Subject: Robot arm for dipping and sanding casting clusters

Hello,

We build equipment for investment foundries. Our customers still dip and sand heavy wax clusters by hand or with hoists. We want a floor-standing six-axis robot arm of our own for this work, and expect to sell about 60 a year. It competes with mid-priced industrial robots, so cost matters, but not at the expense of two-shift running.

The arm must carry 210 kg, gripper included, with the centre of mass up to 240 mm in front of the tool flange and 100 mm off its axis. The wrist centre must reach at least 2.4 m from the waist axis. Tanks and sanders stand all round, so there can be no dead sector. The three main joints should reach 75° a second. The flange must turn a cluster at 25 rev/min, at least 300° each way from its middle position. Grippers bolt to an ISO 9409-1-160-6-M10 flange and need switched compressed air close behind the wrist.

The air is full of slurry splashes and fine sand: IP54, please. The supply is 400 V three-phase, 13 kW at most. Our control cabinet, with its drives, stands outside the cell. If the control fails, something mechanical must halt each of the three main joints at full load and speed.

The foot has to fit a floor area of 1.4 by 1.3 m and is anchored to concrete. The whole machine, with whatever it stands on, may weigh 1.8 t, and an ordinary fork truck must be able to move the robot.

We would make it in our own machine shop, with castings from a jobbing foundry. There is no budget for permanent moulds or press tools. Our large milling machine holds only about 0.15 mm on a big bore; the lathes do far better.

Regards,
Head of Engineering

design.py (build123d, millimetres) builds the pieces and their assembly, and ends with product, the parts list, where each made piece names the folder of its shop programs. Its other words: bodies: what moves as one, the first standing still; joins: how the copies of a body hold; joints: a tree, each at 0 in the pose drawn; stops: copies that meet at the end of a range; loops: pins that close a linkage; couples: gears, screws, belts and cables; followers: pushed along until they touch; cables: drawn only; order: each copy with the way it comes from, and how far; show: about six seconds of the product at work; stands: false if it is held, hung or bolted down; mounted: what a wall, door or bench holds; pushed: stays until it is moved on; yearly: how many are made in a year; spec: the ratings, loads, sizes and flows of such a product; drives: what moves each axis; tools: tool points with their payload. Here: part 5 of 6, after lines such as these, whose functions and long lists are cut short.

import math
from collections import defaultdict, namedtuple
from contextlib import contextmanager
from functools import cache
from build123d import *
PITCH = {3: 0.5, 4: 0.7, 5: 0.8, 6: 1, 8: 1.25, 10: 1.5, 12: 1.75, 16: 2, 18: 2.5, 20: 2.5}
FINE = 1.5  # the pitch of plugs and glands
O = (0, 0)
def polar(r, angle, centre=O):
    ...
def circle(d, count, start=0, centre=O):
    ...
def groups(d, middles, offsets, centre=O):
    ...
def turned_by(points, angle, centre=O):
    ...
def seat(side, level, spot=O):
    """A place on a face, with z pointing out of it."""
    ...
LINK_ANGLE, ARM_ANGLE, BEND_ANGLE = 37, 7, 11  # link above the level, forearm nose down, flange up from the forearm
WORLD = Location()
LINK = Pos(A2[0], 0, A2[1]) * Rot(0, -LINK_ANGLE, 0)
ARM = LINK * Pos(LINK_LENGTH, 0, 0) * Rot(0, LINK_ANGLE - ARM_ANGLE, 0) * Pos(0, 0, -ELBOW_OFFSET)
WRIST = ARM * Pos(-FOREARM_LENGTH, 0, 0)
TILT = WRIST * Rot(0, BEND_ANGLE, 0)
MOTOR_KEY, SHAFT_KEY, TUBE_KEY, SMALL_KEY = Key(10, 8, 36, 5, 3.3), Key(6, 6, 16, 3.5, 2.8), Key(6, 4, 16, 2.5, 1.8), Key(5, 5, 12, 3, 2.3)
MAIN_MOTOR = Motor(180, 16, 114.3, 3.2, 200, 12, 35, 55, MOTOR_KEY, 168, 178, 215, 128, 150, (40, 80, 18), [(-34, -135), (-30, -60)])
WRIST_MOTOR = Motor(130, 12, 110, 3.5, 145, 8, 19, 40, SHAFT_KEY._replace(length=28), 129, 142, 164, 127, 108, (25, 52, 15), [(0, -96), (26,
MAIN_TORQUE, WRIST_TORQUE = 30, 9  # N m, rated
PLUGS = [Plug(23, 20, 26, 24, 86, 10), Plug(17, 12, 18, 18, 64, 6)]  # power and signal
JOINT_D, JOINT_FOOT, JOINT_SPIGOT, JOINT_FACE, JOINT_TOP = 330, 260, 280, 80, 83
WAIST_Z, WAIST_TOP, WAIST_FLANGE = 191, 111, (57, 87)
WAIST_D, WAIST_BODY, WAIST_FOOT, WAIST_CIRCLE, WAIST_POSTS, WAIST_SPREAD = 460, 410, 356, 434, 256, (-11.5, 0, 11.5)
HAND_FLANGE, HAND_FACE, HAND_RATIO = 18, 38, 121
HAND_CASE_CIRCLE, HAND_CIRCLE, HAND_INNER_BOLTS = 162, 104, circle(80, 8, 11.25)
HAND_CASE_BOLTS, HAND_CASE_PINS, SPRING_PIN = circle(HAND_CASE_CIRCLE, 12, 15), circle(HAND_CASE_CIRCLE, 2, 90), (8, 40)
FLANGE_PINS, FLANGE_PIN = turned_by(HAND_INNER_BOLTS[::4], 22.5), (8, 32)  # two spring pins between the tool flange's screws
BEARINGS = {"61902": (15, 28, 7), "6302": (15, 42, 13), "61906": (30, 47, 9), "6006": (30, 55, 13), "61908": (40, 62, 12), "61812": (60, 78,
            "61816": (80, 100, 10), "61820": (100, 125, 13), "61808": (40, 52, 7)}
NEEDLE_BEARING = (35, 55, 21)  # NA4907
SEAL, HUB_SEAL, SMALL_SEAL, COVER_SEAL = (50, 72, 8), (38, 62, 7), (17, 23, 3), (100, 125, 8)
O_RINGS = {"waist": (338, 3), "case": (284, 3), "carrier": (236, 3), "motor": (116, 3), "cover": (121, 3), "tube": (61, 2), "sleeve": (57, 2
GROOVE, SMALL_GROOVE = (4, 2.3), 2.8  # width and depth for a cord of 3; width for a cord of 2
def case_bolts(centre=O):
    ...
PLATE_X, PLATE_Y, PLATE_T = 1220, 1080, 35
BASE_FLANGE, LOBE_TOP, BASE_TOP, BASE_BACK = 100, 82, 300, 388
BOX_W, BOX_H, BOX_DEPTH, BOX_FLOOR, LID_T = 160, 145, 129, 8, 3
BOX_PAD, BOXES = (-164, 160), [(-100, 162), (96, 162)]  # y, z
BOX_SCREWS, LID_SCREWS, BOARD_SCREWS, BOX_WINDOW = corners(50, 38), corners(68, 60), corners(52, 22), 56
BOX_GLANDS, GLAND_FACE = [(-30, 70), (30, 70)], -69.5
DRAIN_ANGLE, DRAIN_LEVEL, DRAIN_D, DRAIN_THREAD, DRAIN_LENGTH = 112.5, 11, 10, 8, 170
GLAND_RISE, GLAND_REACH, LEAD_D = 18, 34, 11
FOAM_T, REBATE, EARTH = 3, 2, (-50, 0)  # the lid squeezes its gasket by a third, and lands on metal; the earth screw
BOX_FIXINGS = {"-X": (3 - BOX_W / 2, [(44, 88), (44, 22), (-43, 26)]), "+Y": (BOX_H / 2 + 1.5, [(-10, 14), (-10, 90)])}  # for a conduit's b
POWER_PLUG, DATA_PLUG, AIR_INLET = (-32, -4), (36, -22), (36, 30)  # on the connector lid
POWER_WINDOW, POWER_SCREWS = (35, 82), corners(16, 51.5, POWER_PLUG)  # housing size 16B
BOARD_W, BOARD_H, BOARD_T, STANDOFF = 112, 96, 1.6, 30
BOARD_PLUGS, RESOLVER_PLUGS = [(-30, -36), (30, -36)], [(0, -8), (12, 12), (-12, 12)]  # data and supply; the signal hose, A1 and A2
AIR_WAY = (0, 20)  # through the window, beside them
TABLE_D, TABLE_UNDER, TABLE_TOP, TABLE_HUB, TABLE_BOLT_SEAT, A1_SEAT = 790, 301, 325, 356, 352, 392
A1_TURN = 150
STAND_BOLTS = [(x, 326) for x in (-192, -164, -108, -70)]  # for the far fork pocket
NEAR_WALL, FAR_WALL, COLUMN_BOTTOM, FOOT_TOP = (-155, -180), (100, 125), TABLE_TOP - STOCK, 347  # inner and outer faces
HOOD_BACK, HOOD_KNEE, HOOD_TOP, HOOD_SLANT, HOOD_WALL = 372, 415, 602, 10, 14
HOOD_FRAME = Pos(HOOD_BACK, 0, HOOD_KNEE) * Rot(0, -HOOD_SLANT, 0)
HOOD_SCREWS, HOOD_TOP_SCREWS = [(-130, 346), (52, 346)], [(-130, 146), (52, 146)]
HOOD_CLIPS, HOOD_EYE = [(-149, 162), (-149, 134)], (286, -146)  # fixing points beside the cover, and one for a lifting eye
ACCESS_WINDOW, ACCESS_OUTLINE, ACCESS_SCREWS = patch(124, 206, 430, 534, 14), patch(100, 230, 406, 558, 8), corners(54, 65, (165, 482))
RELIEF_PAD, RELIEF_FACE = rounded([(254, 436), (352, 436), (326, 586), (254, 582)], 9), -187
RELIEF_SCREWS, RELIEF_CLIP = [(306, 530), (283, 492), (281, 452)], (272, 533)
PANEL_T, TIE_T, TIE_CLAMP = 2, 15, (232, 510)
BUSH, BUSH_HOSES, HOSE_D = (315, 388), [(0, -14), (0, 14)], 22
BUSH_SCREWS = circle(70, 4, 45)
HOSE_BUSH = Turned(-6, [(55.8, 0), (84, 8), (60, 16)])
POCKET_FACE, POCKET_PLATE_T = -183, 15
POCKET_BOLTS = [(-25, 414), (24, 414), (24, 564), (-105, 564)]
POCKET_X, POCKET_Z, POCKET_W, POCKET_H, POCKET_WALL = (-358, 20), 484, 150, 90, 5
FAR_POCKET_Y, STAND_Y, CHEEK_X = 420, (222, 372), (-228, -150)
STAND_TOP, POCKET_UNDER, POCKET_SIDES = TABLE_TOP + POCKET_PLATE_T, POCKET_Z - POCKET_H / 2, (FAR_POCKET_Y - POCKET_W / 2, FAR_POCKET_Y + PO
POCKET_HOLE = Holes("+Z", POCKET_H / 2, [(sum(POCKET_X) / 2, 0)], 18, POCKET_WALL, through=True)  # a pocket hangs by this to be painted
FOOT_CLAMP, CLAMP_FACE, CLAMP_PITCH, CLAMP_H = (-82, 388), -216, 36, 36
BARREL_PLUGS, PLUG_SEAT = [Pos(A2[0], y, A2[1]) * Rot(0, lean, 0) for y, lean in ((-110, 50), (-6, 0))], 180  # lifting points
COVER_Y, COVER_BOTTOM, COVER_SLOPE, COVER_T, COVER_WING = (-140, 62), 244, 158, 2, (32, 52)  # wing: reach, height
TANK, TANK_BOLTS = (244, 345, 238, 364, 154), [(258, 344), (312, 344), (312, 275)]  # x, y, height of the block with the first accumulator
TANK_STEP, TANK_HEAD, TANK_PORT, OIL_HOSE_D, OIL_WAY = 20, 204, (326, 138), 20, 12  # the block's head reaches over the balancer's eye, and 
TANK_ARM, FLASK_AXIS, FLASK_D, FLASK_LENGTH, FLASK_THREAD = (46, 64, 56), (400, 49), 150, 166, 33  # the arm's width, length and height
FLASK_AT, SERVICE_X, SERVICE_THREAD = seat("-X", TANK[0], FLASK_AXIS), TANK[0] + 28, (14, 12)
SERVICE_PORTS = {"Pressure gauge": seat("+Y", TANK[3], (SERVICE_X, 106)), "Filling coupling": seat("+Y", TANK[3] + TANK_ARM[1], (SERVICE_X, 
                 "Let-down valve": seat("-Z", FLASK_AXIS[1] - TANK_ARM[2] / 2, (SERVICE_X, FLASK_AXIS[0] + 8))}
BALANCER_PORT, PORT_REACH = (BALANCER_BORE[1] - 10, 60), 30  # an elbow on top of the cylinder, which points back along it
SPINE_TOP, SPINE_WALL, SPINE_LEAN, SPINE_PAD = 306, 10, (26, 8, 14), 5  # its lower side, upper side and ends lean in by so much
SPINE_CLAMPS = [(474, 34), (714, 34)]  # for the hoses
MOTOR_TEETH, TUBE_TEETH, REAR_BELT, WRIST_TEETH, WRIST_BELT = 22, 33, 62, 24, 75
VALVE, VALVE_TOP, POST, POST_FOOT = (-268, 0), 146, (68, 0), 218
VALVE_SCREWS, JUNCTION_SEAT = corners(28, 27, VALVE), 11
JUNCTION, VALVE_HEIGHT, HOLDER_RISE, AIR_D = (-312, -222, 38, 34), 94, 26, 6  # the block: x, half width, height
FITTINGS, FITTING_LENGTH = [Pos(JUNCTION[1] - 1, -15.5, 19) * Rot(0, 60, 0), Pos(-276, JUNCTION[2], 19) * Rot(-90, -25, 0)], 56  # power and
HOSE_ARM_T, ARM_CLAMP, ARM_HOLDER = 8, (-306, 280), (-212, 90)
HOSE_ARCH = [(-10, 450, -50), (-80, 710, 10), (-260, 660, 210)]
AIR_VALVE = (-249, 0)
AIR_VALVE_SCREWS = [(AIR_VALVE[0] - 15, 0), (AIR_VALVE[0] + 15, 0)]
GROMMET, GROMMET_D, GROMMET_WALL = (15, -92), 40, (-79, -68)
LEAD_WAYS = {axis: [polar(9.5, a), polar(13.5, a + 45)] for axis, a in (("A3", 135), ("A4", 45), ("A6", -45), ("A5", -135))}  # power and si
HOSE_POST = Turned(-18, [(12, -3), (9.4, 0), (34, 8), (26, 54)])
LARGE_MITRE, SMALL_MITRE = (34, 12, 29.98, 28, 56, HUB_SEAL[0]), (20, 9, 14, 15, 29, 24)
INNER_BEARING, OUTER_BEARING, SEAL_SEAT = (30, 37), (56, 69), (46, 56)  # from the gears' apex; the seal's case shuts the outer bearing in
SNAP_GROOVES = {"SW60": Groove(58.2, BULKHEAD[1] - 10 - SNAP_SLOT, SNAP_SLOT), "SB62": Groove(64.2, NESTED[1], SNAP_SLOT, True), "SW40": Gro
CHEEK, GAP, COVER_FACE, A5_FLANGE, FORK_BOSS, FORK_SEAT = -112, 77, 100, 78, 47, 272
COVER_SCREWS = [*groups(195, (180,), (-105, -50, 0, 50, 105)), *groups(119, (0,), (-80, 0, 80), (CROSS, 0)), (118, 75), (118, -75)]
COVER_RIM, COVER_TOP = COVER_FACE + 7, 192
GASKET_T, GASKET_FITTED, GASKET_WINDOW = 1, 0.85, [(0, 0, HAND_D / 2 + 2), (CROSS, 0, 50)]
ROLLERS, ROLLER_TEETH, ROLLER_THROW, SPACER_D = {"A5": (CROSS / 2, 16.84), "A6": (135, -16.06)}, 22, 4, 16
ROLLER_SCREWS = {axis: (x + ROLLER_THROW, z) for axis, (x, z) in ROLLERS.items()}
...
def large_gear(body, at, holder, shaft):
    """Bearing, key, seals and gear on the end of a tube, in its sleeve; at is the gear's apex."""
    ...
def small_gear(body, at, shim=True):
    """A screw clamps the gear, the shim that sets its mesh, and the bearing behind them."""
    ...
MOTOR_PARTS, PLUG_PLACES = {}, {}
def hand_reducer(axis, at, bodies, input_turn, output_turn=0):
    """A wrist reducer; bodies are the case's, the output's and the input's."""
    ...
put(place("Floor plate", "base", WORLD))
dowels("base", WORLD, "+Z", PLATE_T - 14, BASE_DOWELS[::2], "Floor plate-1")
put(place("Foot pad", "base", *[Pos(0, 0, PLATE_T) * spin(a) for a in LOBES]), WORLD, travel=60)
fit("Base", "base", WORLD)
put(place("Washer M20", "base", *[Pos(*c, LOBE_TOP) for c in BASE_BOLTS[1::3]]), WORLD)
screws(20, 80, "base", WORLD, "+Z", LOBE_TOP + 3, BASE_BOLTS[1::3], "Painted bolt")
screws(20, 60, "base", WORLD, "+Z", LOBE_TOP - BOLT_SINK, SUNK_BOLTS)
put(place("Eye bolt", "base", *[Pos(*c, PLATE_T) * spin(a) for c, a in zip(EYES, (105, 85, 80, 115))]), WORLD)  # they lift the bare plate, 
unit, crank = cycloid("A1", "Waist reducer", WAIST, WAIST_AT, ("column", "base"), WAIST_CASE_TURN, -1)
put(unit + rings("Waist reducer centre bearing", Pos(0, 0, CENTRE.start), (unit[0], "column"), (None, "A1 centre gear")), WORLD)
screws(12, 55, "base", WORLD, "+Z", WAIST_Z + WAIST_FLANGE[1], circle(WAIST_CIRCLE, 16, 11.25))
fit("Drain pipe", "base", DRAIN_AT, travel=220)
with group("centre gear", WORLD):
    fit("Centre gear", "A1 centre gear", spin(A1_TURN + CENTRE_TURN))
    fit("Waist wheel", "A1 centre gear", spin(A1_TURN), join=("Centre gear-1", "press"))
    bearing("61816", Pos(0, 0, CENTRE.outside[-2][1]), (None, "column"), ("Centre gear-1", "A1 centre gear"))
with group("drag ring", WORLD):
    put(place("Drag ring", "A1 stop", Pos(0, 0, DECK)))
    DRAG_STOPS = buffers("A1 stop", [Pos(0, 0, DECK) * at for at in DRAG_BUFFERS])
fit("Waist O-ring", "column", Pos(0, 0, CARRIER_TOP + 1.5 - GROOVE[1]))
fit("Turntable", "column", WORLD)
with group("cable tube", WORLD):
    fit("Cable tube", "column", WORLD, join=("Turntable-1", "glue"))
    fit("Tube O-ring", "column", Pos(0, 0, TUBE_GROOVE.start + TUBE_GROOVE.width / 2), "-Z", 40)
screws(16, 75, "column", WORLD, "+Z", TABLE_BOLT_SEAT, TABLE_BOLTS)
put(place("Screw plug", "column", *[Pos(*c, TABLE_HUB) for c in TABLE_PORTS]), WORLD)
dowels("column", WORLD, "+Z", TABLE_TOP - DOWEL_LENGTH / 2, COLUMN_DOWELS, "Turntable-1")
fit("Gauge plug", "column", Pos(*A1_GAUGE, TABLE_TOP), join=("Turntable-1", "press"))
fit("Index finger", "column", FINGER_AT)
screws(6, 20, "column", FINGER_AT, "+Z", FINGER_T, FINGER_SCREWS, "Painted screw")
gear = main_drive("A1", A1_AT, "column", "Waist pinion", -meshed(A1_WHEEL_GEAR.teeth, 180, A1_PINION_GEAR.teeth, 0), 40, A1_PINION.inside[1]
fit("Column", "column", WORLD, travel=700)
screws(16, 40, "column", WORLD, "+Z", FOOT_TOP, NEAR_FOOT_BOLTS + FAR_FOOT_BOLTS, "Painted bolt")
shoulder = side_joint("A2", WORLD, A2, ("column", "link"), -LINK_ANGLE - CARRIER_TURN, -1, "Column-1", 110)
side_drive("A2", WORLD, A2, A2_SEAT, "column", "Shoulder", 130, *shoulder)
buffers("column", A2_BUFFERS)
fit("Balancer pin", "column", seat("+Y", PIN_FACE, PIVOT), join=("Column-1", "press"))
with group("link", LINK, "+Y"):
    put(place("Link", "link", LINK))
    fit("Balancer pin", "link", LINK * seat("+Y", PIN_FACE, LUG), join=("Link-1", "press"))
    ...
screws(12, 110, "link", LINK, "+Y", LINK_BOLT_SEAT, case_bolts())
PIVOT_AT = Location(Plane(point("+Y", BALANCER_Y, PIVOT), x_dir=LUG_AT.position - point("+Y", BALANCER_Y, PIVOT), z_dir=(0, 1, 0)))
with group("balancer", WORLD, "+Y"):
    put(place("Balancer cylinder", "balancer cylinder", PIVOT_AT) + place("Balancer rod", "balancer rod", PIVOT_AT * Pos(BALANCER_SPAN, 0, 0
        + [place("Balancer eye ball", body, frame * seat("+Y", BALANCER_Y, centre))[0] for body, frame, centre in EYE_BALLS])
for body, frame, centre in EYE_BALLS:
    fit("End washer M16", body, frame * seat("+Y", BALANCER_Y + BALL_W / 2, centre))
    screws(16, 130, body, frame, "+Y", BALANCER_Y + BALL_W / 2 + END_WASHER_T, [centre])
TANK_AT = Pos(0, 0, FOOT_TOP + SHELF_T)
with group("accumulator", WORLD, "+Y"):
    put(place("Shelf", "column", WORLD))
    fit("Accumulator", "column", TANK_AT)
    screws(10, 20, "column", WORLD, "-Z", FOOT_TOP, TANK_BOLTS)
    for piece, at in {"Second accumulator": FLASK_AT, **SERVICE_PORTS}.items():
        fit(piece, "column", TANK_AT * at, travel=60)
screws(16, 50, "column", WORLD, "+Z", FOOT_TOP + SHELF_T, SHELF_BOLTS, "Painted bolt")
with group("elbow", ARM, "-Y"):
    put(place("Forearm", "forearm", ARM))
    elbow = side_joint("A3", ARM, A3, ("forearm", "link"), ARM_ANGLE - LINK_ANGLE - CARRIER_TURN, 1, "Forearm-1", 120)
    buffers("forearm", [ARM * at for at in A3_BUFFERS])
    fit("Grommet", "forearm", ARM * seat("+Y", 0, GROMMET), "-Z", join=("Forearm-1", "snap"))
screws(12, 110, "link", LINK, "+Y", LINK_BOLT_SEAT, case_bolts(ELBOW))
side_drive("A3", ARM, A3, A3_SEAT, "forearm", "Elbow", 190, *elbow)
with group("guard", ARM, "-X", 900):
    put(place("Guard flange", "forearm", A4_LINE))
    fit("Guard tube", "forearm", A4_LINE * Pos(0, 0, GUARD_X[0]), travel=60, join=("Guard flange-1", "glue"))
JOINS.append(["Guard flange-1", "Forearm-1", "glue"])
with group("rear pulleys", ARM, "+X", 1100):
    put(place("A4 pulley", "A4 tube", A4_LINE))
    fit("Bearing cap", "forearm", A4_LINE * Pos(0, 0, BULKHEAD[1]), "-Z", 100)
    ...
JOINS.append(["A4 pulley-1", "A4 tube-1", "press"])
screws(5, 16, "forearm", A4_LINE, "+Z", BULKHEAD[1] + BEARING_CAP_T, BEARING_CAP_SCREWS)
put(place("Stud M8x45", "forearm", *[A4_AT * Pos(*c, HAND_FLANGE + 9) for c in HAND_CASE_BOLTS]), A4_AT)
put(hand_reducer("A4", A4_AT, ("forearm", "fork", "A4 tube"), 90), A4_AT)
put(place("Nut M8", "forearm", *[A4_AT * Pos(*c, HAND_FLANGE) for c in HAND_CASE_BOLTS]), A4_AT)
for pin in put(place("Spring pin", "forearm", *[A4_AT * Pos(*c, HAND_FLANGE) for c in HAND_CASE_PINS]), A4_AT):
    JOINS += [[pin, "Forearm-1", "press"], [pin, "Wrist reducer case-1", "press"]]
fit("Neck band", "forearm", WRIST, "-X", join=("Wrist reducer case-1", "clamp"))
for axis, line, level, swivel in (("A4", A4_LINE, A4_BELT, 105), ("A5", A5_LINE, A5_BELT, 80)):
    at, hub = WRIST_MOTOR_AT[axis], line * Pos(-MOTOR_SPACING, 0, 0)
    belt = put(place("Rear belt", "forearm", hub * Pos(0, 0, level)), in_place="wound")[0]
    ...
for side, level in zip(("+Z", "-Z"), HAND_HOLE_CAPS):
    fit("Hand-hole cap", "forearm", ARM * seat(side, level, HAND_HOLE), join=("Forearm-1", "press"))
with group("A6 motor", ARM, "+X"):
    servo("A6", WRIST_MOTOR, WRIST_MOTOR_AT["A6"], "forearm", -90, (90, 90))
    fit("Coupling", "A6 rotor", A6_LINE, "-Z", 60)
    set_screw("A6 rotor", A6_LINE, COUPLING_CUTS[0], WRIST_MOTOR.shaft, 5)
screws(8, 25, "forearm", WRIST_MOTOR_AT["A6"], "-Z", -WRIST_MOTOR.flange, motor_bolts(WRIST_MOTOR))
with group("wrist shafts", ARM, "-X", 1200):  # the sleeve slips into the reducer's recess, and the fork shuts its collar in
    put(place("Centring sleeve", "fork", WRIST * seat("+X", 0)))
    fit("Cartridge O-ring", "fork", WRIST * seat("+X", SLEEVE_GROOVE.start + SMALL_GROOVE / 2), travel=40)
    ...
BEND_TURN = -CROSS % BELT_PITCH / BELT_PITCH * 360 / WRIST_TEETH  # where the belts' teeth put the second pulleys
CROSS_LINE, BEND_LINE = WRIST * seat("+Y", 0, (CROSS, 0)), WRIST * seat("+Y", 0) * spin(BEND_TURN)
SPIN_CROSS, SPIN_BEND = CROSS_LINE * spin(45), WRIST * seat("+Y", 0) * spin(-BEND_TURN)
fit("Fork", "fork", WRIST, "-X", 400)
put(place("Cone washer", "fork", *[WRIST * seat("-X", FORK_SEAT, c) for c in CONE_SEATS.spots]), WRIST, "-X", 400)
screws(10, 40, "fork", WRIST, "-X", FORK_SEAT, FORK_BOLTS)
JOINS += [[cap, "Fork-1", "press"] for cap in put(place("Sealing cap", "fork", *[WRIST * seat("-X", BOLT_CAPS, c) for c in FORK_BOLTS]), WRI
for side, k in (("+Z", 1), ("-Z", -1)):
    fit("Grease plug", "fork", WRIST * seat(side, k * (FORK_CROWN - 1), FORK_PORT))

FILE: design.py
with group("gear cartridge", WRIST, "+Y", 200):
    put(place("Gear cartridge", "fork", CROSS_LINE))
    fit("Cartridge O-ring", "fork", CROSS_LINE * Pos(0, 0, CARTRIDGE_GROOVE.start + SMALL_GROOVE / 2), "-Z", 50)
    fit("Bearing NA4907 outer ring", "fork", CROSS_LINE * Pos(0, 0, NEEDLE_SEAT), join=("Gear cartridge-1", "press"))
    fit("Snap ring SB55", "fork", CROSS_LINE, join=("Gear cartridge-1", "snap"))
    with group("cross pulley", CROSS_LINE, travel=120):
        put(place("Cross pulley", "A5 cross", CROSS_LINE))
        fit("Bearing NA4907 inner ring", "A5 cross", CROSS_LINE * Pos(0, 0, NEEDLE_SEAT), "-Z", join=("Cross pulley-1", "press"))
        fit("Snap ring SW35", "A5 cross", CROSS_LINE, "-Z", 100, ("Cross pulley-1", "snap"))
    gear = large_gear("A5 cross", CROSS_LINE, "Gear cartridge-1", "Cross pulley-1")
    fit("Cross shaft", "A6 cross", SPIN_CROSS)
    bearing("61902", CROSS_LINE * Pos(0, 0, INNER_BEARING[0]), (gear, "A5 cross"), ("Cross shaft-1", "A6 cross"), "-Z")
    fit("Shim", "A6 cross", CROSS_LINE * Pos(0, 0, PULLEY_SEAT[0] - SHIM_T))
    bearing("6302", CROSS_LINE * Pos(0, 0, PULLEY_SEAT[0]), ("Cross pulley-1", "A5 cross"), ("Cross shaft-1", "A6 cross"))
    fit("Circlip", "A5 cross", CROSS_LINE * Pos(0, 0, CLIP_GROOVE.start), join=("Cross pulley-1", "snap"))
    small_gear("A6 cross", SPIN_CROSS)
screws(5, 16, "fork", CROSS_LINE, "+Z", CARTRIDGE_CUTS[1].level, CARTRIDGE_SCREWS)
hinge("A5 cross", "fork", CROSS_LINE)
hinge("A6 cross", "fork", CROSS_LINE)
couple("A5 tube", "A5 cross", ["Large mitre gear-1", "Large mitre gear-2"], ratio=-1)
couple("A6 rotor", "A6 cross", ["Small mitre gear-1", "Small mitre gear-2"], ratio=-1)

# A5
A5_AT = axle(WRIST, (0, A5_FLANGE, 0), "-Y", "+X")
hinge("A5", "fork", WRIST * seat("+Y", 0), moves="tilt", range=[-125 - BEND_ANGLE, 125 - BEND_ANGLE])
with group("tilting body", TILT, "-X"):
    put(place("Tilting body", "tilt", TILT))
    fit("Small seal", "tilt", BEND_LINE * seat("-Z", INNER_BEARING[1] + 4), join=("Tilting body-1", "press"))
    bearing("61902", BEND_LINE * Pos(0, 0, INNER_BEARING[0]), ("Tilting body-1", "tilt"), ("Cross shaft-2", "A6 bend"), "-Z")
    for side, k in (("+Z", 1), ("-Z", -1)):
        fit("Grease plug", "tilt", TILT * seat(side, k * (TILT_CROWN - 1), TILT_PORT))
bend = hand_reducer("A5", A5_AT, ("fork", "tilt", "A5 input"), -BEND_TURN, -BEND_ANGLE)
put(bend, A5_AT, "-Z")
screws(8, 30, "fork", A5_AT, "-Z", 0, HAND_CASE_BOLTS)
screws(10, 30, "tilt", TILT, "-Y", TILT_FLOOR, TILT_BOLTS)
with group("bend pulley", WRIST, "+Y", 200):
    put(place("Bend pulley", "A5 input", BEND_LINE))
    key("Bend pulley", 0, "A5 input", BEND_LINE)
    fit("Cross shaft", "A6 bend", SPIN_BEND, travel=400)
    fit("Shim", "A6 bend", BEND_LINE * Pos(0, 0, PULLEY_SEAT[0] - SHIM_T))
    bearing("6302", BEND_LINE * Pos(0, 0, PULLEY_SEAT[0]), ("Bend pulley-1", "A5 input"), ("Cross shaft-2", "A6 bend"))
    fit("Circlip", "A5 input", BEND_LINE * Pos(0, 0, CLIP_GROOVE.start), join=("Bend pulley-1", "snap"))
JOINS.append(["Bend pulley-1", bend[2], "glue"])  # its keyed hub slips in with retaining compound, so no press force goes through the reducer's bearings
small_gear("A6 bend", SPIN_BEND)
hinge("A6 bend", "tilt", BEND_LINE)
for body, at in (("A6 cross", SPIN_CROSS), ("A6 bend", SPIN_BEND)):
    fit("Distance ring", body, at * Pos(0, 0, PULLEY_SEAT[1]))
    key("Cross shaft", 1, body, at)
for axis, level, piece, length, drive, follower, wheels in (("A5", BEND_BELT, "Wrist belt", 70, "A5 cross", "A5 input", ["Cross pulley-1", "Bend pulley-1"]),
                                                            ("A6", SPIN_BELT, "Spin belt", 90, "A6 cross", "A6 bend", ["Spin pulley-1", "Spin pulley-2"])):
    for body, at in ((drive, SPIN_CROSS), (follower, SPIN_BEND)) * (axis == "A6"):
        fit("Spin pulley", body, at * Pos(0, 0, SPIN_BELT))
        fit("End washer M5", body, at * Pos(0, 0, SPIN_BELT - SPIN_PULLEY.start))
        screws(5, 12, body, at, "+Z", SPIN_BELT - SPIN_PULLEY.start + 2, [O])
    at, half = WRIST * seat("+Y", level - ROLLER_ROW[2] / 2, ROLLERS[axis]), ROLLER_ROW[2] / 2
    line = CROSS_LINE * Pos(0, 0, level) * spin(180) * Rot(180 * (ROLLERS[axis][1] < 0), 0, 0)
    fit("Tensioner spacer" if axis == "A5" else "Long tensioner spacer", "fork", WRIST * seat("+Y", COVER_FACE, ROLLER_SCREWS[axis]), travel=100)
    idler = put(place("Tensioner hub", "fork", at) + place("Tensioner roller", f"{axis} tensioner", line * Pos(*IDLERS[axis], -half) * spin(idler_turn(axis))), at, travel=120)[1]
    hinge(f"{axis} tensioner", "fork", at)
    belt = put(place(piece, "fork", line), in_place="wound")[0]
    screws(8, length, "fork", WRIST, "+Y", level + half, [ROLLER_SCREWS[axis]])
    couple(drive, follower, wheels, belt=belt)
    couple(f"{axis} tensioner", follower, [idler, wheels[1]], belt=belt)
fit("Cover gasket", "fork", WRIST * seat("+Y", COVER_FACE))
fit("Belt cover", "fork", WRIST * Pos(0, GASKET_FITTED, 0), "+Y")
screws(5, 16, "fork", WRIST, "+Y", COVER_RIM + GASKET_FITTED, COVER_SCREWS, "Painted screw")
fit("Cover seal", "tilt", WRIST * seat("+Y", TILT_NEAR + 14), "-Z", join=("Tilting body-1", "press"))
with group("round cover", WRIST, "-Y"):
    put(place("Round cover", "fork", WRIST * seat("+Y", 0)))
    fit("Cover O-ring", "fork", WRIST * seat("+Y", CAP_GROOVE.start + CAP_GROOVE.width / 2), travel=60)
    bearing("61820", WRIST * seat("+Y", TILT_NEAR), (None, "tilt"), ("Round cover-1", "fork"))
screws(5, 16, "fork", WRIST, "-Y", CHEEK + 5, CAP_SCREWS, "Painted screw")
put(place("Screw plug", "fork", *[WRIST * seat("-Y", CHEEK + 9, c) for c in FORK_PLUGS]), WRIST, "-Y")

# A6
SPIN_TURN = BEND_ANGLE + BEND_TURN + 180 / SMALL_MITRE[0]
NOSE_LINE = axle(TILT, (0, 0, 0), "-X", "+Y")
SPIN_LINE, A6_AT = NOSE_LINE * spin(SPIN_TURN), NOSE_LINE * Pos(0, 0, -TILT_NOSE)
with group("spin shaft", TILT, "-X"):
    put(place("Spin shaft", "A6 input", SPIN_LINE))
    bearing("61906", SPIN_LINE * Pos(0, 0, 70), (None, "tilt"), ("Spin shaft-1", "A6 input"), "-Z")
    key("Spin shaft", 1, "A6 input", SPIN_LINE)
    small_gear("A6 input", SPIN_LINE, False)
hinge("A6", "tilt", A6_AT, moves="flange", range=[-350, 350])
put(hand_reducer("A6", A6_AT, ("tilt", "flange", "A6 input"), SPIN_TURN), A6_AT)
couple("A6 bend", "A6 input", ["Small mitre gear-3", "Small mitre gear-4"], ratio=-1)
screws(8, 30, "tilt", A6_AT, "+Z", HAND_FLANGE, HAND_CASE_BOLTS)
fit("Tool flange", "flange", NOSE_LINE)
screws(10, 25, "flange", NOSE_LINE, "+Z", FLANGE_SEAT, HAND_INNER_BOLTS)
for pin in put(place("Flange spring pin", "flange", *[NOSE_LINE * Pos(*c, FLANGE_PIN_HOLES.level) for c in FLANGE_PINS]), NOSE_LINE):
    JOINS += [[pin, "Tool flange-1", "press"], [pin, "Flange reducer output-1", "press"]]

# Fittings on the forearm
fit("Hose post", "forearm", ARM * Pos(*POST, POST_FOOT))
HOLDER_AT = ARM * Pos(*POST, POST_FOOT + HOSE_POST.outside[-1][1])
fit("Hose holder", "forearm", HOLDER_AT)
fit("Hose arm", "forearm", ARM * Pos(0, 0, VALVE_TOP))
BLOCK_AT = ARM * Pos(0, 0, VALVE_TOP + HOSE_ARM_T)
for piece, d, length, level, spots in (("Junction block", 6, 30, JUNCTION_SEAT, VALVE_SCREWS), ("Air valve", 4, 50, VALVE_HEIGHT - 18, AIR_VALVE_SCREWS), ("Valve plug", 3, 25, VALVE_HEIGHT + 20, [AIR_VALVE])):
    fit(piece, "forearm", BLOCK_AT)
    screws(d, length, "forearm", BLOCK_AT, "+Z", level, spots)
fit("Hose holder", "forearm", BLOCK_AT * Pos(*ARM_HOLDER))
CLAMPS = [("column", seat("-Y", CLAMP_FACE, FOOT_CLAMP)), *[("link", LINK * seat("+Y", SPINE_TOP + SPINE_PAD, c)) for c in SPINE_CLAMPS], ("forearm", BLOCK_AT * Pos(*ARM_CLAMP) * spin(90))]
for body, at in CLAMPS:
    fit("Hose clamp", body, at)
    screws(10, 50, body, at, "+Z", CLAMP_H, [O])

# Fittings on the column
for at in BARREL_PLUGS:
    fit("Screw plug", "column", at * Pos(0, 0, PLUG_SEAT))
TIE_AT = seat("+Y", NEAR_WALL[0] + TIE_T, TIE_CLAMP)
with group("tie plate", path=[[0, 20, 0], [-150, 0, 0], [0, 0, 500]]):
    put(place("Tie plate", "column", seat("-Y", NEAR_WALL[0] + TIE_T)))
    fit("Hose clamp", "column", TIE_AT)
    screws(10, 50, "column", TIE_AT, "+Z", CLAMP_H, [O])
screws(8, 45, "column", WORLD, "-Y", RELIEF_FACE, RELIEF_SCREWS, "Painted screw")
fit("Access panel", "column", seat("-Y", NEAR_WALL[1]))
screws(6, 12, "column", WORLD, "-Y", NEAR_WALL[1] - PANEL_T, ACCESS_SCREWS, "Painted screw")
fit("Gland plate", "column", seat("-Y", NEAR_WALL[1]))
BUSH_AT = seat("-Y", NEAR_WALL[1] - PANEL_T, BUSH)
for angle in (0, 180):
    fit("Hose bush", "column", BUSH_AT * spin(angle))
screws(5, 20, "column", BUSH_AT, "+Z", HOSE_BUSH.outside[1][1], BUSH_SCREWS)

def fork_pocket(piece, y, side, carriers, open_ends):
    at = Pos(0, y, POCKET_Z)
    pocket = fit(piece, "column", at, side)
    JOINS.extend([pocket, plate, "weld"] for plate in carriers)
    fit("Sealing cap", "column", at * seat("+Z", POCKET_H / 2 - POCKET_WALL, POCKET_HOLE.spots[0]), join=(pocket, "press"))
    for end, x in zip(open_ends, POCKET_X):
        fit("Pocket plug", "column", at * seat(end, x), join=(pocket, "press"))


with group("fork pocket", WORLD, "-Y"):
    fork_pocket("Fork pocket", POCKET_FACE - POCKET_PLATE_T - POCKET_W / 2, "-Y", put(place("Pocket plate", "column", seat("-Y", POCKET_FACE))), ("-X", "+X"))
screws(12, 40, "column", WORLD, "-Y", POCKET_FACE - POCKET_PLATE_T, POCKET_BOLTS, "Painted screw")
with group("far fork pocket", WORLD, "+Y"):
    put(place("Pocket foot", "column", Pos(0, 0, TABLE_TOP)))
    cheeks = [fit(piece, "column", seat("+X", x), "+Y", join=("Pocket foot-1", "weld")) for piece, x in zip(("Pocket cheek", "Pocket stop"), CHEEK_X)]
    fork_pocket("Far fork pocket", FAR_POCKET_Y, "+Z", cheeks, ["-X"])
screws(12, 30, "column", WORLD, "+Z", STAND_TOP, STAND_BOLTS, "Painted screw")
screws(6, 12, "column", HOOD_FRAME, "+X", 0, HOOD_CLIPS, "Painted screw")
fit("Rear cover", "column", WORLD, "+X")
screws(6, 12, "column", WORLD, "+X", HOOD_BACK + COVER_T, HOOD_SCREWS)
screws(6, 12, "column", HOOD_FRAME, "+X", COVER_T, HOOD_TOP_SCREWS)

# Connection boxes
BOARD_BOX, PLUG_BOX = (seat("+X", BASE_BACK, c) for c in BOXES)
GLANDS = [box * seat("-Y", GLAND_FACE, c) * spin(a) for box, turns in ((BOARD_BOX, (120, 60)), (PLUG_BOX, (180, 90))) for c, a in zip(BOX_GLANDS, turns)]
for k, box in enumerate((BOARD_BOX, PLUG_BOX)):
    with group(f"box {k + 1}", box):
        put(place("Connection box", "base", box))
        put(place("Elbow gland", "base", *GLANDS[2 * k:2 * k + 2]), box, "-Y", 40)
        for side, (level, spots) in BOX_FIXINGS.items():
            screws(5, 8, "base", box, side, level, spots)
    screws(8, 20, "base", box, "+Z", BOX_FLOOR, BOX_SCREWS)
    fit(("Signal", "Power")[k] + " entry grommet", "base", box, join=(f"Connection box-{k + 1}", "press"))
    fit("Lid gasket", "base", box * Pos(0, 0, BOX_DEPTH - REBATE))
EARTH_AT = PLUG_BOX * Pos(*EARTH, BOX_FLOOR) * spin(90)
fit("Earth terminal", "base", EARTH_AT)
screws(5, 8, "base", EARTH_AT, "+Z", 1, [O])
put(place("Board spacer", "base", *[BOARD_BOX * Pos(*c, BOX_FLOOR) for c in BOARD_SCREWS]), BOARD_BOX)
BOARD_AT = BOARD_BOX * Pos(0, 0, BOX_FLOOR + STANDOFF)
fit("Resolver board", "base", BOARD_AT)
screws(3, 6, "base", BOARD_AT, "+Z", BOARD_T, BOARD_SCREWS)
fit("Box lid", "base", BOARD_BOX * Pos(0, 0, BOX_DEPTH))
LID_AT = PLUG_BOX * Pos(0, 0, BOX_DEPTH + LID_T)
DATA_AT = LID_AT * Pos(*DATA_PLUG) * seat("+X", 0, (0, PLUGS[0].rise))
with group("connector lid", PLUG_BOX):
    put(place("Connector lid", "base", PLUG_BOX * Pos(0, 0, BOX_DEPTH)))
    fit("Motor connector", "base", LID_AT * Pos(*POWER_PLUG))
    screws(4, 8, "base", LID_AT, "+Z", 4, POWER_SCREWS)
    fit("Data socket", "base", LID_AT * Pos(*DATA_PLUG))
    fit("Locknut", "base", LID_AT * Pos(*DATA_PLUG, -LID_T - 4), "-Z")
    fit("Air inlet", "base", LID_AT * Pos(*AIR_INLET))
    fit("Inlet nut", "base", LID_AT * Pos(*AIR_INLET, -LID_T - 4), "-Z")
for box in (BOARD_BOX, PLUG_BOX):
    screws(5, 12, "base", box, "+Z", BOX_DEPTH + LID_T, LID_SCREWS)
fit("Data plug", "base", DATA_AT)


# ---------------------------------------------------------------- cables
def corners_on(body, frame, *points):
    return [(body, Vector(spot(frame, *p))) for p in points]


def cable(d, corners, finish="black rubber"):
    """It starts and ends at its first and last corner, and runs along the middle of each leg between; from a corner on no body it swings free."""
    legs = list(zip(corners, corners[1:]))
    shares = [0, *[0.5] * (len(legs) - 2), 1]
    legs = legs * 2 if len(legs) == 1 else legs
    return {"d": d, "finish": finish, "through": [[(a, b)[f > 0.5][0], [round(v, 1) for v in a[1] + (b[1] - a[1]) * f], [round(v, 3) for v in (b[1] - a[1]).normalized()]]
                                                   for (a, b), f in zip(legs, shares) if a[0]]}


def lead_out(body, at, k, length=45):
    return corners_on(body, at, (0, 0, PLUGS[k].reach - 8), (0, 0, PLUGS[k].reach + length))


def through_tube(across, away, top):
    """Up the cable tube; away is from the A1 motor."""
    x, y = turned_by([(away, across)], A1_TURN + 180)[0]
    return corners_on("base", WORLD, (x, y, 92), (x, y, 280)) + corners_on("column", WORLD, (x, y, top))


def from_boxes(k, y, z):
    """From the motor connector (0) or the resolver board (1) through the window into the base."""
    box = (PLUG_BOX, BOARD_BOX)[k]
    start = [(POWER_PLUG[0] + y / 2, POWER_PLUG[1] + z, BOX_DEPTH - 13), (POWER_PLUG[0] + y / 2, POWER_PLUG[1] + z, 92), (y, z, 44)] if k == 0 else [(y, z, BOX_FLOOR + STANDOFF)]
    return corners_on("base", box, *start, (y, z, -70)) + corners_on("base", WORLD, (170, (BOXES[1 - k][0] + y) / 2, 84 + z))


def trunk(k):
    """The power hose (0) or the signal hose (1), from the base to the junction block."""
    s = 1 - 2 * k
    z, lane = BUSH[1] + s * BUSH_HOSES[1][1], s * CLAMP_PITCH / 2
    y, tied, high = CLAMP_FACE - CLAMP_H / 2, NEAR_WALL[0] + TIE_T + CLAMP_H / 2, TIE_CLAMP[1] - lane
    route = from_boxes(k, *RESOLVER_PLUGS[0]) + through_tube(12 * s, -3, 436)
    route += corners_on("column", WORLD, (70, -70 + 10 * s, high - 22), (TIE_CLAMP[0] - 80, tied, high), (TIE_CLAMP[0] + 80, tied, high), (BUSH[0], 6 + 14 * s, high - 10),
                        (BUSH[0], 6 - 14 * s, z), (BUSH[0], -100, z), (BUSH[0], -270, z),
                        (130, y - 6, FOOT_CLAMP[1] + lane), (FOOT_CLAMP[0] + 80, y, FOOT_CLAMP[1] + lane), (FOOT_CLAMP[0] - 80, y, FOOT_CLAMP[1] + lane),
                        (-385, y + 10, 388 + lane), (-392, 0, 392 + lane), (-430 + lane, 200, 370))
    (a, b), (c, _) = SPINE_CLAMPS
    y, cross, level = SPINE_TOP + SPINE_PAD + CLAMP_H / 2, ARM_CLAMP[0] + lane, VALVE_TOP + HOSE_ARM_T
    route += corners_on("link", WORLD, (-400 + lane, 370, 630))
    route += corners_on("link", LINK, *[(x, y, b - lane) for x in (a - 40, a + 40, c - 40)]) + corners_on(None, LINK, (c + 40, y, b - lane))
    route += corners_on("forearm", ARM * Pos(lane, 0, 0), *HOSE_ARCH)
    route += corners_on("forearm", ARM, *[(cross, y, level + CLAMP_H / 2) for y in (ARM_CLAMP[1] + 70, ARM_CLAMP[1] - 70)])
    top, (x, y) = POST_FOOT + HOSE_POST.outside[-1][1] + HOLDER_RISE, ARM_HOLDER
    if k == 0:
        route += corners_on("forearm", ARM, (cross, y + 48, level + HOLDER_RISE), (cross + 46, y, level + HOLDER_RISE), (2 * x - cross - 46, y, level + HOLDER_RISE), (-124, y, 194), (-56, y, 244), (40, 98, 246),
                            (116, 110, 196), (190, 110, 180), (240, 78, 218), (226, 28, 272), (POST[0] + 88, 0, top), (POST[0] - 88, 0, top))
    return cable(HOSE_D, route + corners_on("forearm", BLOCK_AT * FITTINGS[k], (0, 0, FITTING_LENGTH + 50), (0, 0, FITTING_LENGTH - 10)))


def column_lead(axis, k):
    """A1 and A2 have leads of their own beside the hoses."""
    side = 1 if axis == "A1" else -1
    route = from_boxes(k, *RESOLVER_PLUGS[int(axis[1])]) + through_tube(*((5 * side, 19), (17 * side, 14))[k], 392)
    if axis == "A1":
        route += corners_on("column", WORLD, (70, -60, 400 + 12 * k), (40, -135, (470, 415)[k]), (-40 - 10 * k, -140, (520, 430)[k]))
        return cable(PLUGS[k].lead, route + lead_out("column", PLUG_PLACES[axis][k], k, 28)[::-1])
    route += corners_on("column", WORLD, (50, -80, 388), (-40, -128 + 10 * k, 392), (-185, -125, 470), (-186 - 9 * k, -125, 566 - 9 * k), (-186 - 9 * k, -190, 572 - 9 * k),
                        (-232 - 9 * k, -190, 596 - 9 * k), (-236 - 6 * k, -145 + 40 * k, 596))
    return cable(PLUGS[k].lead, route + lead_out("column", PLUG_PLACES[axis][k], k, 28 + 20 * k)[::-1])


ARM_LEADS = {"A3": [[(70, -170, -80)], [(60, -135, -70)]], "A4": [[(126, -100, 10)], [(175, -97, 166), (140, -108, 130), (134, -110, 0)]],
             "A6": [[(90, -104, -50)], [(170, -106, 26), (100, -114, -40)]], "A5": [[(90, -104, -138)], [(170, -106, -92), (90, -116, -116)]]}


def arm_lead(axis, k):
    """From a motor through the grommet, inside the forearm and up into the junction block."""
    a, b = LEAD_WAYS[axis][k]
    x, z = GROMMET[0] + a, GROMMET[1] + b
    return cable(PLUGS[k].lead, lead_out("forearm", PLUG_PLACES[axis][k], k, 30) + corners_on(
        "forearm", ARM, *ARM_LEADS[axis][k], (x, -128, z), (x, -22 + a, z), (-110, -32 + a, -64 + b), (-210 + b, -52 + a, -30), (VALVE[0] + b, -52 + a, 40),
        (VALVE[0] + b, a, 76), (VALVE[0] + b, a, VALVE_TOP + HOSE_ARM_T + 18)))


def gland_out(k, length=30):
    return corners_on("base", GLANDS[k], (GLAND_REACH - 16, 0, GLAND_RISE), (GLAND_REACH + length, 0, GLAND_RISE))


def gland_in(k):
    return corners_on("base", GLANDS[k], (0, 0, GLAND_RISE), (0, 0, -60))


ON_PLATE = PLATE_T + LEAD_D / 2 + 0.5
COIL, COIL_R = (470, 378), 68
CABLES = [
    trunk(0), trunk(1), *[column_lead(axis, k) for axis in ("A1", "A2") for k in (0, 1)], *[arm_lead(axis, k) for axis in ARM_LEADS for k in (0, 1)],
    cable(LEAD_D, gland_out(0) + corners_on("base", WORLD, (560, -180, ON_PLATE), (645, -170, ON_PLATE), (570, -85, ON_PLATE), (495, -60, ON_PLATE)) + gland_out(2)[::-1]),
    cable(LEAD_D, gland_out(1) + corners_on("base", WORLD, (560, -30, ON_PLATE + 6), (625, -20, ON_PLATE), (590, 100, ON_PLATE)) + gland_out(3)[::-1]),
    *[cable(6, gland_in(k) + corners_on("base", BOARD_AT, (x, y + 34, 62), (x, y, 46), (x, y, BOARD_T))) for k, (x, y) in enumerate(BOARD_PLUGS)],
    *[cable(6, gland_in(2 + k) + corners_on("base", LID_AT, (DATA_PLUG[0] + 8 * k - 4, DATA_PLUG[1] + 14, -54), (DATA_PLUG[0] + 8 * k - 4, DATA_PLUG[1], -40),
                                            (DATA_PLUG[0] + 8 * k - 4, DATA_PLUG[1], -10))) for k in (0, 1)],
    cable(3.4, corners_on("base", PLUG_BOX, (POWER_PLUG[0], POWER_PLUG[1] + 34, BOX_DEPTH - 13), (POWER_PLUG[0], POWER_PLUG[1] + 34, 70))
          + corners_on("base", EARTH_AT, (44, -6, 30), (30, 0, 2.8), (10, 0, 2.8)), "#9db520 plastic"),
    cable(AIR_D, corners_on("base", LID_AT, (*AIR_INLET, -12), (*AIR_INLET, -50)) + corners_on("base", PLUG_BOX, (*AIR_WAY, 44), (*AIR_WAY, -70))
          + [("base", (from_boxes(1, *RESOLVER_PLUGS[0])[-1][1] + through_tube(-12, -3, 0)[0][1]) / 2)], "#3f8f28 plastic"),  # it joins the signal hose
    cable(9, lead_out("base", DATA_AT, 0) + corners_on("base", WORLD, (546, 320, 70), *[(*polar(COIL_R, 45 + 90 * k, COIL), 62 - 3 * k) for k in range(8)], (590, 310, PLATE_T + 5))),  # on to the cabinet
    cable(OIL_HOSE_D, corners_on("column", TANK_AT, (TANK_HEAD - 12, *TANK_PORT)) + corners_on("balancer cylinder", TANK_AT, (84, *TANK_PORT))
          + corners_on("balancer cylinder", PIVOT_AT, (230, BALANCER_PORT[1], 0), (BALANCER_PORT[0] - PORT_REACH, BALANCER_PORT[1], 0))),
    cable(6, corners_on("forearm", BLOCK_AT, (AIR_VALVE[0] - 24, 0, VALVE_HEIGHT + 11), (-292, 0, VALVE_HEIGHT + 11), (-362, 0, 50), (-338, 0, 18), (JUNCTION[0], 0, 18))),
    cable(AIR_D, corners_on("forearm", ARM, (JUNCTION[0], 14, 178), (-370, 12, 180), (-470, 6, 166), (-590, 0, 138), (-690, -22, 98), (-750, *BAND_EYES[1]), (-800, *BAND_EYES[1])), "#3f8f28 plastic"),
    cable(AIR_D, corners_on("forearm", ARM, (JUNCTION[0], -14, 174), (-345, -14, 172), (-455, -36, 106), (-545, -80, 70), (-680, -86, 54), (-750, *BAND_EYES[0]), (-835, *BAND_EYES[0])), "#3f8f28 plastic")]


# ---------------------------------------------------------------- parts list
IRON, CAST_ALLOY, STEEL, SHEET = "ductile iron", "aluminium A356", "mild steel S235", "steel DC01"
GEAR_STEEL, ALLOY_STEEL, C45, BRIGHT, BLACKENED = "case-hardening steel 16MnCr5", "alloy steel 42CrMo4", "steel C45", "bright steel", "blackened steel"


def made(material, finish, *names):
    return {name: {"folder": name.lower().replace(" ", "_"), "material": material, "finish": finish} for name in names}


def bought(name, material, finish, grams, *threads, **more):
    return {"bought": name, "material": material, "finish": finish, "grams": grams, **({"threads": list(threads)} if threads else {}), **more}


def thread(male, d, start, end, frame=WORLD, pitch=None):
    return {"male": male, "d": d, "pitch": pitch or PITCH[d], "from": spot(frame, 0, 0, start), "to": spot(frame, 0, 0, end)}


def tapped(d, side, level, depth, spots):
    return [thread(False, d, 0, -depth, seat(side, level, s)) for s in spots]


def motor_pieces(name, motor, sold_as, grams):
    ports = [thread(False, plug.foot, 0, -5, socket_place(motor, k), FINE) for k, plug in enumerate(PLUGS)]
    parts = [("housing", "aluminium", BLACK, ports), ("stator", "electrical steel and copper", "copper", []),
             ("rotor", "steel and magnets", BRIGHT, tapped(8, "+Z", motor.reach, 24, [O]) * (motor is MAIN_MOTOR)), ("brake", "steel", "zinc steel", []),
             ("resolver", "electrical steel and copper", "brass", []), ("bearing outer ring", "bearing steel", BRIGHT, []), ("bearing inner ring", "bearing steel", BRIGHT, [])]
    return {f"{name} {part}": bought(sold_as, material, finish, g, *threads) for (part, material, finish, threads), g in zip(parts, grams)}


def reducer_pieces(name, sold_as, grams, threads):
    return {f"{name} {part}": bought(sold_as, *(("rubber FKM", "black rubber") if part == "seal" else ("hardened steel", BLACKENED if part == "case" else BRIGHT)), g, *threads.get(part, []))
            for part, g in grams.items()}


def bearing_pieces(size, grams):
    sold_as = "ball bearing {}-2RS C3, {} x {} x {}".format(size, *BEARINGS[size])
    return {f"Bearing {size} {part} ring": bought(sold_as, "bearing steel", BRIGHT, round(share * grams)) for part, share in (("outer", 0.62), ("inner", 0.38))}


def socket_threads(k, foot=5):
    plug = PLUGS[k]
    return thread(True, plug.foot, 0, -foot, pitch=FINE), thread(True, plug.thread, plug.d / 2 + 4, plug.d + 2, seat("+X", 0, (0, plug.rise)), 1)


BALANCER = "hydraulic balancer cylinder 63/28 x 250, 210 bar, with sealed maintenance-free spherical bearings GE 40 in both eyes"
PIECES = {
    **made(STEEL, GREEN, "Floor plate", "Connector lid", "Pocket plate", "Shelf", "Index finger"),
    **made(STEEL, BLACK, "Foot pad", "Box lid", "Fork pocket", "Far fork pocket"),
    **made(IRON, GREEN, "Base", "Turntable", "Column", "Link", "Fork", "Tilting body"),
    **made(CAST_ALLOY, BLACK, "Connection box"),
    **made("FR4", "green plastic", "Resolver board"),
    **made(GEAR_STEEL, BRIGHT, "Centre gear", "Waist wheel", "Waist pinion", "Shoulder pinion", "Elbow pinion"),
    **made(STEEL, BLACKENED, "Cable tube", "Hose post", "Drag ring"),
    **made(SHEET, GREEN, "Access panel"),
    **made(SHEET, BLACK, "Gland plate", "Rear cover"),
    **made(STEEL, "zinc steel", "Tie plate"),
    **made("PA12", "black plastic", "Hose bush"),
    **made(ALLOY_STEEL, BRIGHT, "Balancer pin", "A4 tube", "A5 tube", "A6 shaft", "Cross shaft", "Spin shaft"),
    **made(ALLOY_STEEL, GREEN, "Guide rod"),
    **made("foam", "black rubber", "Lid gasket"),
    **made("rubber NBR", "black rubber", "Cover gasket"),
    **made(CAST_ALLOY, GREEN, "Forearm", "Belt cover"),
    **made(C45, BLACKENED, "Coupling", "A4 motor pulley", "A5 motor pulley", "A4 pulley", "A5 pulley", "Cross pulley", "Bend pulley", "Spin pulley"),
    **made(C45, BRIGHT, "Centring sleeve", "Gear cartridge", "Shoulder sleeve", "Elbow sleeve"),
    **made("aluminium 6061-T6", "aluminium", "Guard tube", "Guard flange"),
    **made("aluminium 6061-T6", GREEN, "Round cover"),
    **made(ALLOY_STEEL, BLACKENED, "Tool flange"),
    **made(STEEL, GREEN, "Pocket foot", "Pocket cheek", "Pocket stop"),
    **made(STEEL, BLACKENED, "Hose arm", "Bearing cap", "Bearing spacer"),
    **motor_pieces("Main motor", MAIN_MOTOR, f"AC servo motor 180, 400 V, {MAIN_TORQUE} N m at 16 A to 3000 rpm, 9 kW in robot duty, with 24 V brake for 60 N m and resolver of ratio 0.5", (7200, 7100, 5600, 1300, 150, 230, 140)),
    **motor_pieces("Wrist motor", WRIST_MOTOR, f"AC servo motor 130, 400 V, {WRIST_TORQUE} N m at 7 A to 4000 rpm, 3.8 kW in robot duty, with slotted flange, 24 V brake and resolver of ratio 0.5", (3700, 3100, 2300, 550, 150, 80, 50)),
    **reducer_pieces("Waist reducer", "hollow cycloidal reducer 460, 5000 N m, 60 pins",
                     {"carrier": 49800, "case": 25000, "main bearing": 1250, "seal": 160, "crank": 2400, "first disc": 10300, "second disc": 10300,
                      "centre bearing outer ring": 90, "centre bearing inner ring": 60},
                     {"carrier": tapped(16, "+Z", WAIST_TOP, 30, groups(WAIST_POSTS, (60, 180, 300), WAIST_SPREAD)), "case": [thread(False, DRAIN_D, 0, -DRAIN_THREAD - 2, DRAIN_PORT, 1)]}),
    **reducer_pieces("Arm reducer", "cycloidal reducer 330, 5250 N m, 52 pins, main bearings for 11000 N m of tilt and 22000 in an emergency stop",
                     {"carrier": 19000, "case": 16200, "main bearing": 710, "seal": 70, "crank": 1400, "first disc": 4900, "second disc": 4900},
                     {"case": tapped(12, "+Z", JOINT_FACE, 26, case_bolts())}),
    **{name: piece for unit, sold_as, grams in (
        ("Wrist reducer", "hollow cycloidal reducer 180 x 92, 121 to 1, 1400 N m, with crossed-roller bearing for 3500 N m, greased for life", (4800, 2500, 3500)),
        ("Flange reducer", "hollow cycloidal reducer 180 x 66, 121 to 1, 900 N m, with crossed-roller bearing, greased for life", (3800, 1700, 2000)))
       for name, piece in reducer_pieces(unit, sold_as, dict(zip(("case", "output", "input"), grams)),
                                         {"output": tapped(10, "+Z", HAND_FACE, 18, circle(HAND_CIRCLE, 16) + HAND_INNER_BOLTS)}).items()},
    **{name: piece for size, grams in zip(BEARINGS, (16, 82, 49, 120, 120, 110, 150, 310, 34)) for name, piece in bearing_pieces(size, grams).items()},
    **{f"Bearing NA4907 {part} ring": bought("needle roller bearing NA4907-2RS, {} x {} x {}".format(*NEEDLE_BEARING), "bearing steel", BRIGHT, g) for part, g in (("outer", 112), ("inner", 68))},
    **{f"{name.title()} O-ring": {"bought": "ORING {}x{}".format(*size)} for name, size in O_RINGS.items()},
    **{name: {"bought": f"{standard} M{d}x{length}", "finish": finish} for name, (standard, d, length, finish) in SCREWS.items()},

    **{f"Key {k.width}x{k.height}x{k.length}": bought(f"parallel key {k.width} x {k.height} x {k.length}, round ends", C45, BRIGHT, g) for k, g in ((TUBE_KEY, 2.8), (SMALL_KEY, 2.1))},
    **{f"{kind} socket": bought(f"angled motor socket M{PLUGS[k].thread}, {rating}", "zinc", BLACK, g, *socket_threads(k)) for k, (kind, rating, g) in enumerate((("Power", "630 V 30 A, 60 A peak", 110), ("Signal", "12 pins", 55)))},
    **{f"{kind} plug": bought(f"keyed plug M{PLUGS[k].thread}, {rating}", "brass", "nickel-plated", g, thread(False, PLUGS[k].thread, PLUGS[k].d / 2 + 4, PLUGS[k].d + 2, pitch=1))
       for k, kind, rating, g in ((0, "Power", "630 V 30 A, 60 A peak", 120), (1, "Signal", "12 pins", 55), (0, "Data", "12 pins, 24 V 6 A", 120))},
    **{name: bought("rotary shaft seal {} x {} x {}, {}".format(*size, kind), "rubber", "black rubber", g) for name, size, kind, g in (
        ("Shaft seal", SEAL, "type A, nbr", 37), ("Hub seal", HUB_SEAL, "type A, fkm", 26), ("Small seal", SMALL_SEAL, "type G, fkm", 1.3), ("Cover seal", COVER_SEAL, "type A, nbr", 66))},
    "Large mitre gear": bought("mitre gear, module 2, 34 teeth, case-hardened, bored 30 P7 and 28 K6, hub ground", GEAR_STEEL, BRIGHT, 280),
    "Small mitre gear": bought("mitre gear, module 2, 20 teeth, bore 14, case-hardened", GEAR_STEEL, BRIGHT, 70),
    **{name: bought(f"timing belt HTD 8M, 12 wide, {teeth} teeth, polyurethane with carbon cord, 1300 N", "rubber", "black rubber", g, flexible=True)
       for name, teeth, g in (("Rear belt", REAR_BELT, 27), ("Wrist belt", WRIST_BELT, 33), ("Spin belt", WRIST_BELT, 33))},
    **{f"Tensioner {part}": bought("eccentric belt tensioner, flanged idler HTD 8M 22 teeth, throw 4, for M8, with hexagon socket 6", "bearing steel", BRIGHT, g) for part, g in (("hub", 75), ("roller", 210))},
    "Tensioner spacer": bought("steel spacer 8.4 x 16 x 38", "steel", "zinc steel", 43), "Long tensioner spacer": bought("steel spacer 8.4 x 16 x 56", "steel", "zinc steel", 64),
    "Guide ring": bought("radial snap-on guide clip 14.9 x 20.9 x 3.9, bearing acetal", "acetal (POM)", "white plastic", 0.6, flexible=True),
    "Circlip": bought("bore circlip DIN 472 42 x 1.75, groove 44.5 x 1.85", "spring steel", BLACKENED, 5.4, flexible=True),
    **{f"Snap ring {size}": bought(f"flat snap ring {size} for a {'bore' if g.inside else 'shaft'}, groove {g.d} x {g.width}", "spring steel", BLACKENED, round(0.08 * g.d, 1), flexible=True)
       for size, g in SNAP_GROOVES.items()},
    "Distance ring": bought("distance ring 15 x 19 x 4, ground", "steel", BRIGHT, 3.3), "Shim": bought("shim pack DIN 988 15 x 21 x 1", "steel", BRIGHT, 1.3),
    "Sealing cap": bought("sealing cap 18 x 6, nbr", "rubber NBR", "black rubber", 1), "Hand-hole cap": bought("sealing cap 48 x 6, nbr", "rubber NBR", "black rubber", 6),
    "Gauge plug": bought("taper plug 6, head 16", "TPE", "#3f8f28 plastic", 1.2),
    "Balancer cylinder": bought(BALANCER, "steel", BLACK, 6700),
    "Balancer rod": bought(BALANCER, "steel", "chrome", 2900), "Balancer eye ball": bought(BALANCER, "bearing steel", "chrome", 165),
    "Accumulator": bought("nitrogen accumulator 0.6 l, 210 bar, charged to 90, in its block with relief valve", "steel", BLACK, 11000, *tapped(10, "-Z", 0, 16, TANK_BOLTS),
                          thread(False, FLASK_THREAD, 0, -18, FLASK_AT, FINE), *[thread(False, SERVICE_THREAD[0], 0, -SERVICE_THREAD[1] - 1, at, FINE) for at in SERVICE_PORTS.values()]),
    **{name: bought(f"{sold_as}, M14 x 1.5", "steel", "zinc steel", g, thread(True, SERVICE_THREAD[0], 0, -SERVICE_THREAD[1], pitch=FINE)) for name, sold_as, g in (
        ("Pressure gauge", "back-entry pressure gauge 50, glycerine-filled, 0 to 250 bar", 160), ("Filling coupling", "test and filling coupling M16 x 2 with check valve and cap, 400 bar", 75),
        ("Let-down valve", "needle bleed valve with hose spout, 400 bar", 70))},
    "Drain pipe": bought("grease drain extension M10 x 1, 170 long, with screw cap", "steel", "zinc steel", 125, thread(True, DRAIN_D, 0, -DRAIN_THREAD, pitch=1)),
    "Second accumulator": bought("diaphragm accumulator 1.4 l, 210 bar, charged to 90, stud M33 x 1.5", "steel", BLACK, 4300, thread(True, FLASK_THREAD, 0, -16, pitch=FINE)),
    "Buffer": bought("steel crash element 64 x 20 x 68, three folding tubes, 100 kN over 41 mm, for one blow", "steel", BLACKENED, 215),
    "Stud M8x45": bought("stud M8 x 45, class 12.9", ALLOY_STEEL, BLACKENED, 15, thread(True, 8, 0, -45)),
    "Nut M8": bought("hexagon nut M8, 13 across flats, class 12", ALLOY_STEEL, BLACKENED, 5, thread(False, 8, 0, 6.8)),
    "Spring pin": bought("slotted spring pin ISO 8752 8 x 40, heavy duty, 42.76 kN", "spring steel", BLACKENED, 8.9),
    "Flange spring pin": bought("slotted spring pin ISO 8752 8 x 32, heavy duty, 42.76 kN", "spring steel", BLACKENED, 7.1),
    "Diamond pin": bought("diamond locating pin 16 x 40, hardened and ground, shank r6, head 15.92", "hardened steel", BRIGHT, 47),
    "Dowel 16x40": {"bought": "ISO2338 16x40"}, "Washer M20": {"bought": "ISO7089 M20", "finish": GREEN},
    **{f"Set screw {size}": {"bought": f"ISO4026 {size}"} for size in ("M5x5", "M5x8")},
    "End washer M16": bought("shaft end washer 17 x 46 x 8, hardened", "steel", BLACKENED, 90), "End washer M5": bought("washer DIN440 5.5 x 18 x 2", "steel", "zinc steel", 3.6),
    "Cone washer": bought("conical washer 10.5 x 17.5, hardened, for a seat of 118 degrees", "steel", BLACKENED, 3.7),
    "Eye bolt": bought("eye bolt DIN580 M16, 700 kg, painted", "forged steel C15E", GREEN, 280, thread(True, 16, 0, -27)),
    "Screw plug": bought("screw plug DIN908 M18x1.5, steel, hexagon socket 8, with captive seal", STEEL, "#2c6a1c paint", 34, thread(True, 18, 0, -12, pitch=FINE)),
    "Grease plug": bought("taper screw plug DIN906 M18x1.5, steel, hexagon socket 8", STEEL, "#2c6a1c paint", 17, thread(True, 18, 0, -10, pitch=FINE)),
    "Board spacer": bought("brass spacer M3 x 30, with stud", "brass", "brass", 6.7, thread(True, 3, 0, -6), thread(False, 3, STANDOFF, STANDOFF - 7)),
    "Hose clamp": bought("twin hose clamp 2 x 22, two ribbed halves with rounded mouths and a sunk steel cover plate, M10", "PP", "black plastic", 60),
    "Hose holder": bought("hinged two-part holder for hose 22, stud M8", "PA6", "black plastic", 70, thread(True, 8, 0, -12)),
    "Junction block": bought("junction block with valve base, and two keyed plug-in connectors for hose 22", "aluminium", BLACK, 700, *tapped(4, "+Z", JUNCTION[3], 9, AIR_VALVE_SCREWS)),
    "Air valve": bought("5/2 air valve, 24 V 2 W", "aluminium", "light grey paint", 190, *tapped(3, "+Z", VALVE_HEIGHT, 8, [AIR_VALVE])),
    "Valve plug": bought("valve plug, 28 square", "PA6", "black plastic", 25),
    "Grommet": bought("slit rubber grommet for hole 40, wall 11, eight leads", "rubber", "black rubber", 19),
    **{f"{kind} entry grommet": bought(f"slit rubber grommet for hole 56, {ways} ways", "rubber", "black rubber", 30) for kind, ways in (("Power", "four"), ("Signal", "three"))},
    "Neck band": bought("hinged band clamp 180 with hose eyes", "steel", BLACK, 560),
    "Pocket plug": bought("ribbed end plug for tube 150 x 90 x 5", "TPE", "#1c1c1c plastic", 68),
    "Elbow gland": bought("elbow cable gland M20 x 1.5, cable 7 to 13 mm, IP68", "PA6", "black plastic", 26, thread(True, 20, 0, -6, pitch=FINE)),
    "Motor connector": bought("modular heavy-duty connector 16B, 690 V, 9 poles 40 A, 9 poles 20 A, 12 poles 10 A and earth, in bulkhead housing with gasket", "aluminium", "light grey paint", 260),
    "Data socket": bought("angled panel socket M23, 12 pins, 24 V 6 A", "zinc", "nickel-plated", 120, *socket_threads(0, 10)),
    "Air inlet": bought("push-in bulkhead union, 6 mm tube, M14 x 1, 10 bar", "brass", "nickel-plated", 25, thread(True, 14, 0, -14, pitch=1)),
    "Inlet nut": bought("locknut M14 x 1", "brass", "nickel-plated", 3, thread(False, 14, 0, 4, pitch=1)),
    "Earth terminal": bought("bare crimp ring terminal M5, 4-6 mm2", "copper, tinned", "tin", 1.4),
    "Locknut": bought("locknut M20 x 1.5", "brass", "nickel-plated", 6, thread(False, 20, 0, 4, pitch=FINE))}
PIECES["Hose post"]["threads"] = [thread(True, 12, HOSE_POST.start, HOSE_POST.outside[0][1])]
PIECES["Forearm"]["threads"] = tapped(12, "+Z", POST_FOOT, 22, [POST])

RATINGS = {"A1": (5000, 86), "A2": (5250, 84), "A3": (5250, 84), "A4": (1390, 100), "A5": (1360, 110), "A6": (870, 184)}  # N m at the joint, degrees a second

if __name__ == "__main__":
    assembly = Compound(children=[
        AT["Floor plate"][0] * make_floor_plate(),  # Floor plate-1
        *[at * make_foot_pad() for at in AT["Foot pad"]],  # Foot pad
        AT["Base"][0] * make_base(),  # Base-1
        *[at * make_connection_box() for at in AT["Connection box"]],  # Connection box
        AT["Box lid"][0] * make_box_lid(),  # Box lid-1
        AT["Connector lid"][0] * make_connector_lid(),  # Connector lid-1
        AT["Resolver board"][0] * make_resolver_board(),  # Resolver board-1
        AT["Turntable"][0] * make_turntable(),  # Turntable-1
        AT["Drag ring"][0] * make_drag_ring(),  # Drag ring-1
        AT["Index finger"][0] * make_index_finger(),  # Index finger-1
        AT["Centre gear"][0] * make_centre_gear(),  # Centre gear-1
        AT["Waist wheel"][0] * make_waist_wheel(),  # Waist wheel-1
        AT["Waist pinion"][0] * make_waist_pinion(),  # Waist pinion-1
        AT["Shoulder pinion"][0] * make_shoulder_pinion(),  # Shoulder pinion-1
        AT["Elbow pinion"][0] * make_elbow_pinion(),  # Elbow pinion-1
        AT["Shoulder sleeve"][0] * make_shoulder_sleeve(),  # Shoulder sleeve-1
        AT["Elbow sleeve"][0] * make_elbow_sleeve(),  # Elbow sleeve-1
        AT["Cable tube"][0] * make_cable_tube(),  # Cable tube-1
        AT["Column"][0] * make_column(),  # Column-1
        AT["Access panel"][0] * make_access_panel(),  # Access panel-1
        AT["Gland plate"][0] * make_gland_plate(),  # Gland plate-1
        AT["Tie plate"][0] * make_tie_plate(),  # Tie plate-1
        *[at * make_hose_bush() for at in AT["Hose bush"]],  # Hose bush
        AT["Pocket plate"][0] * make_pocket_plate(),  # Pocket plate-1
        AT["Fork pocket"][0] * make_fork_pocket(),  # Fork pocket-1
        AT["Far fork pocket"][0] * make_far_fork_pocket(),  # Far fork pocket-1
        AT["Pocket foot"][0] * make_pocket_foot(),  # Pocket foot-1
        AT["Pocket cheek"][0] * make_pocket_cheek(),  # Pocket cheek-1
        AT["Pocket stop"][0] * make_pocket_stop(),  # Pocket stop-1
        AT["Rear cover"][0] * make_rear_cover(),  # Rear cover-1
        AT["Shelf"][0] * make_shelf(),  # Shelf-1
        *[at * make_balancer_pin() for at in AT["Balancer pin"]],  # Balancer pin
        AT["Link"][0] * make_link(),  # Link-1
        AT["Guide rod"][0] * make_guide_rod(),  # Guide rod-1
        *[at * make_lid_gasket() for at in AT["Lid gasket"]],  # Lid gasket
        AT["Cover gasket"][0] * make_cover_gasket(),  # Cover gasket-1
        AT["Gear cartridge"][0] * make_gear_cartridge(),  # Gear cartridge-1
        AT["Forearm"][0] * make_forearm(),  # Forearm-1
        AT["Hose post"][0] * make_hose_post(),  # Hose post-1
        AT["Hose arm"][0] * make_hose_arm(),  # Hose arm-1
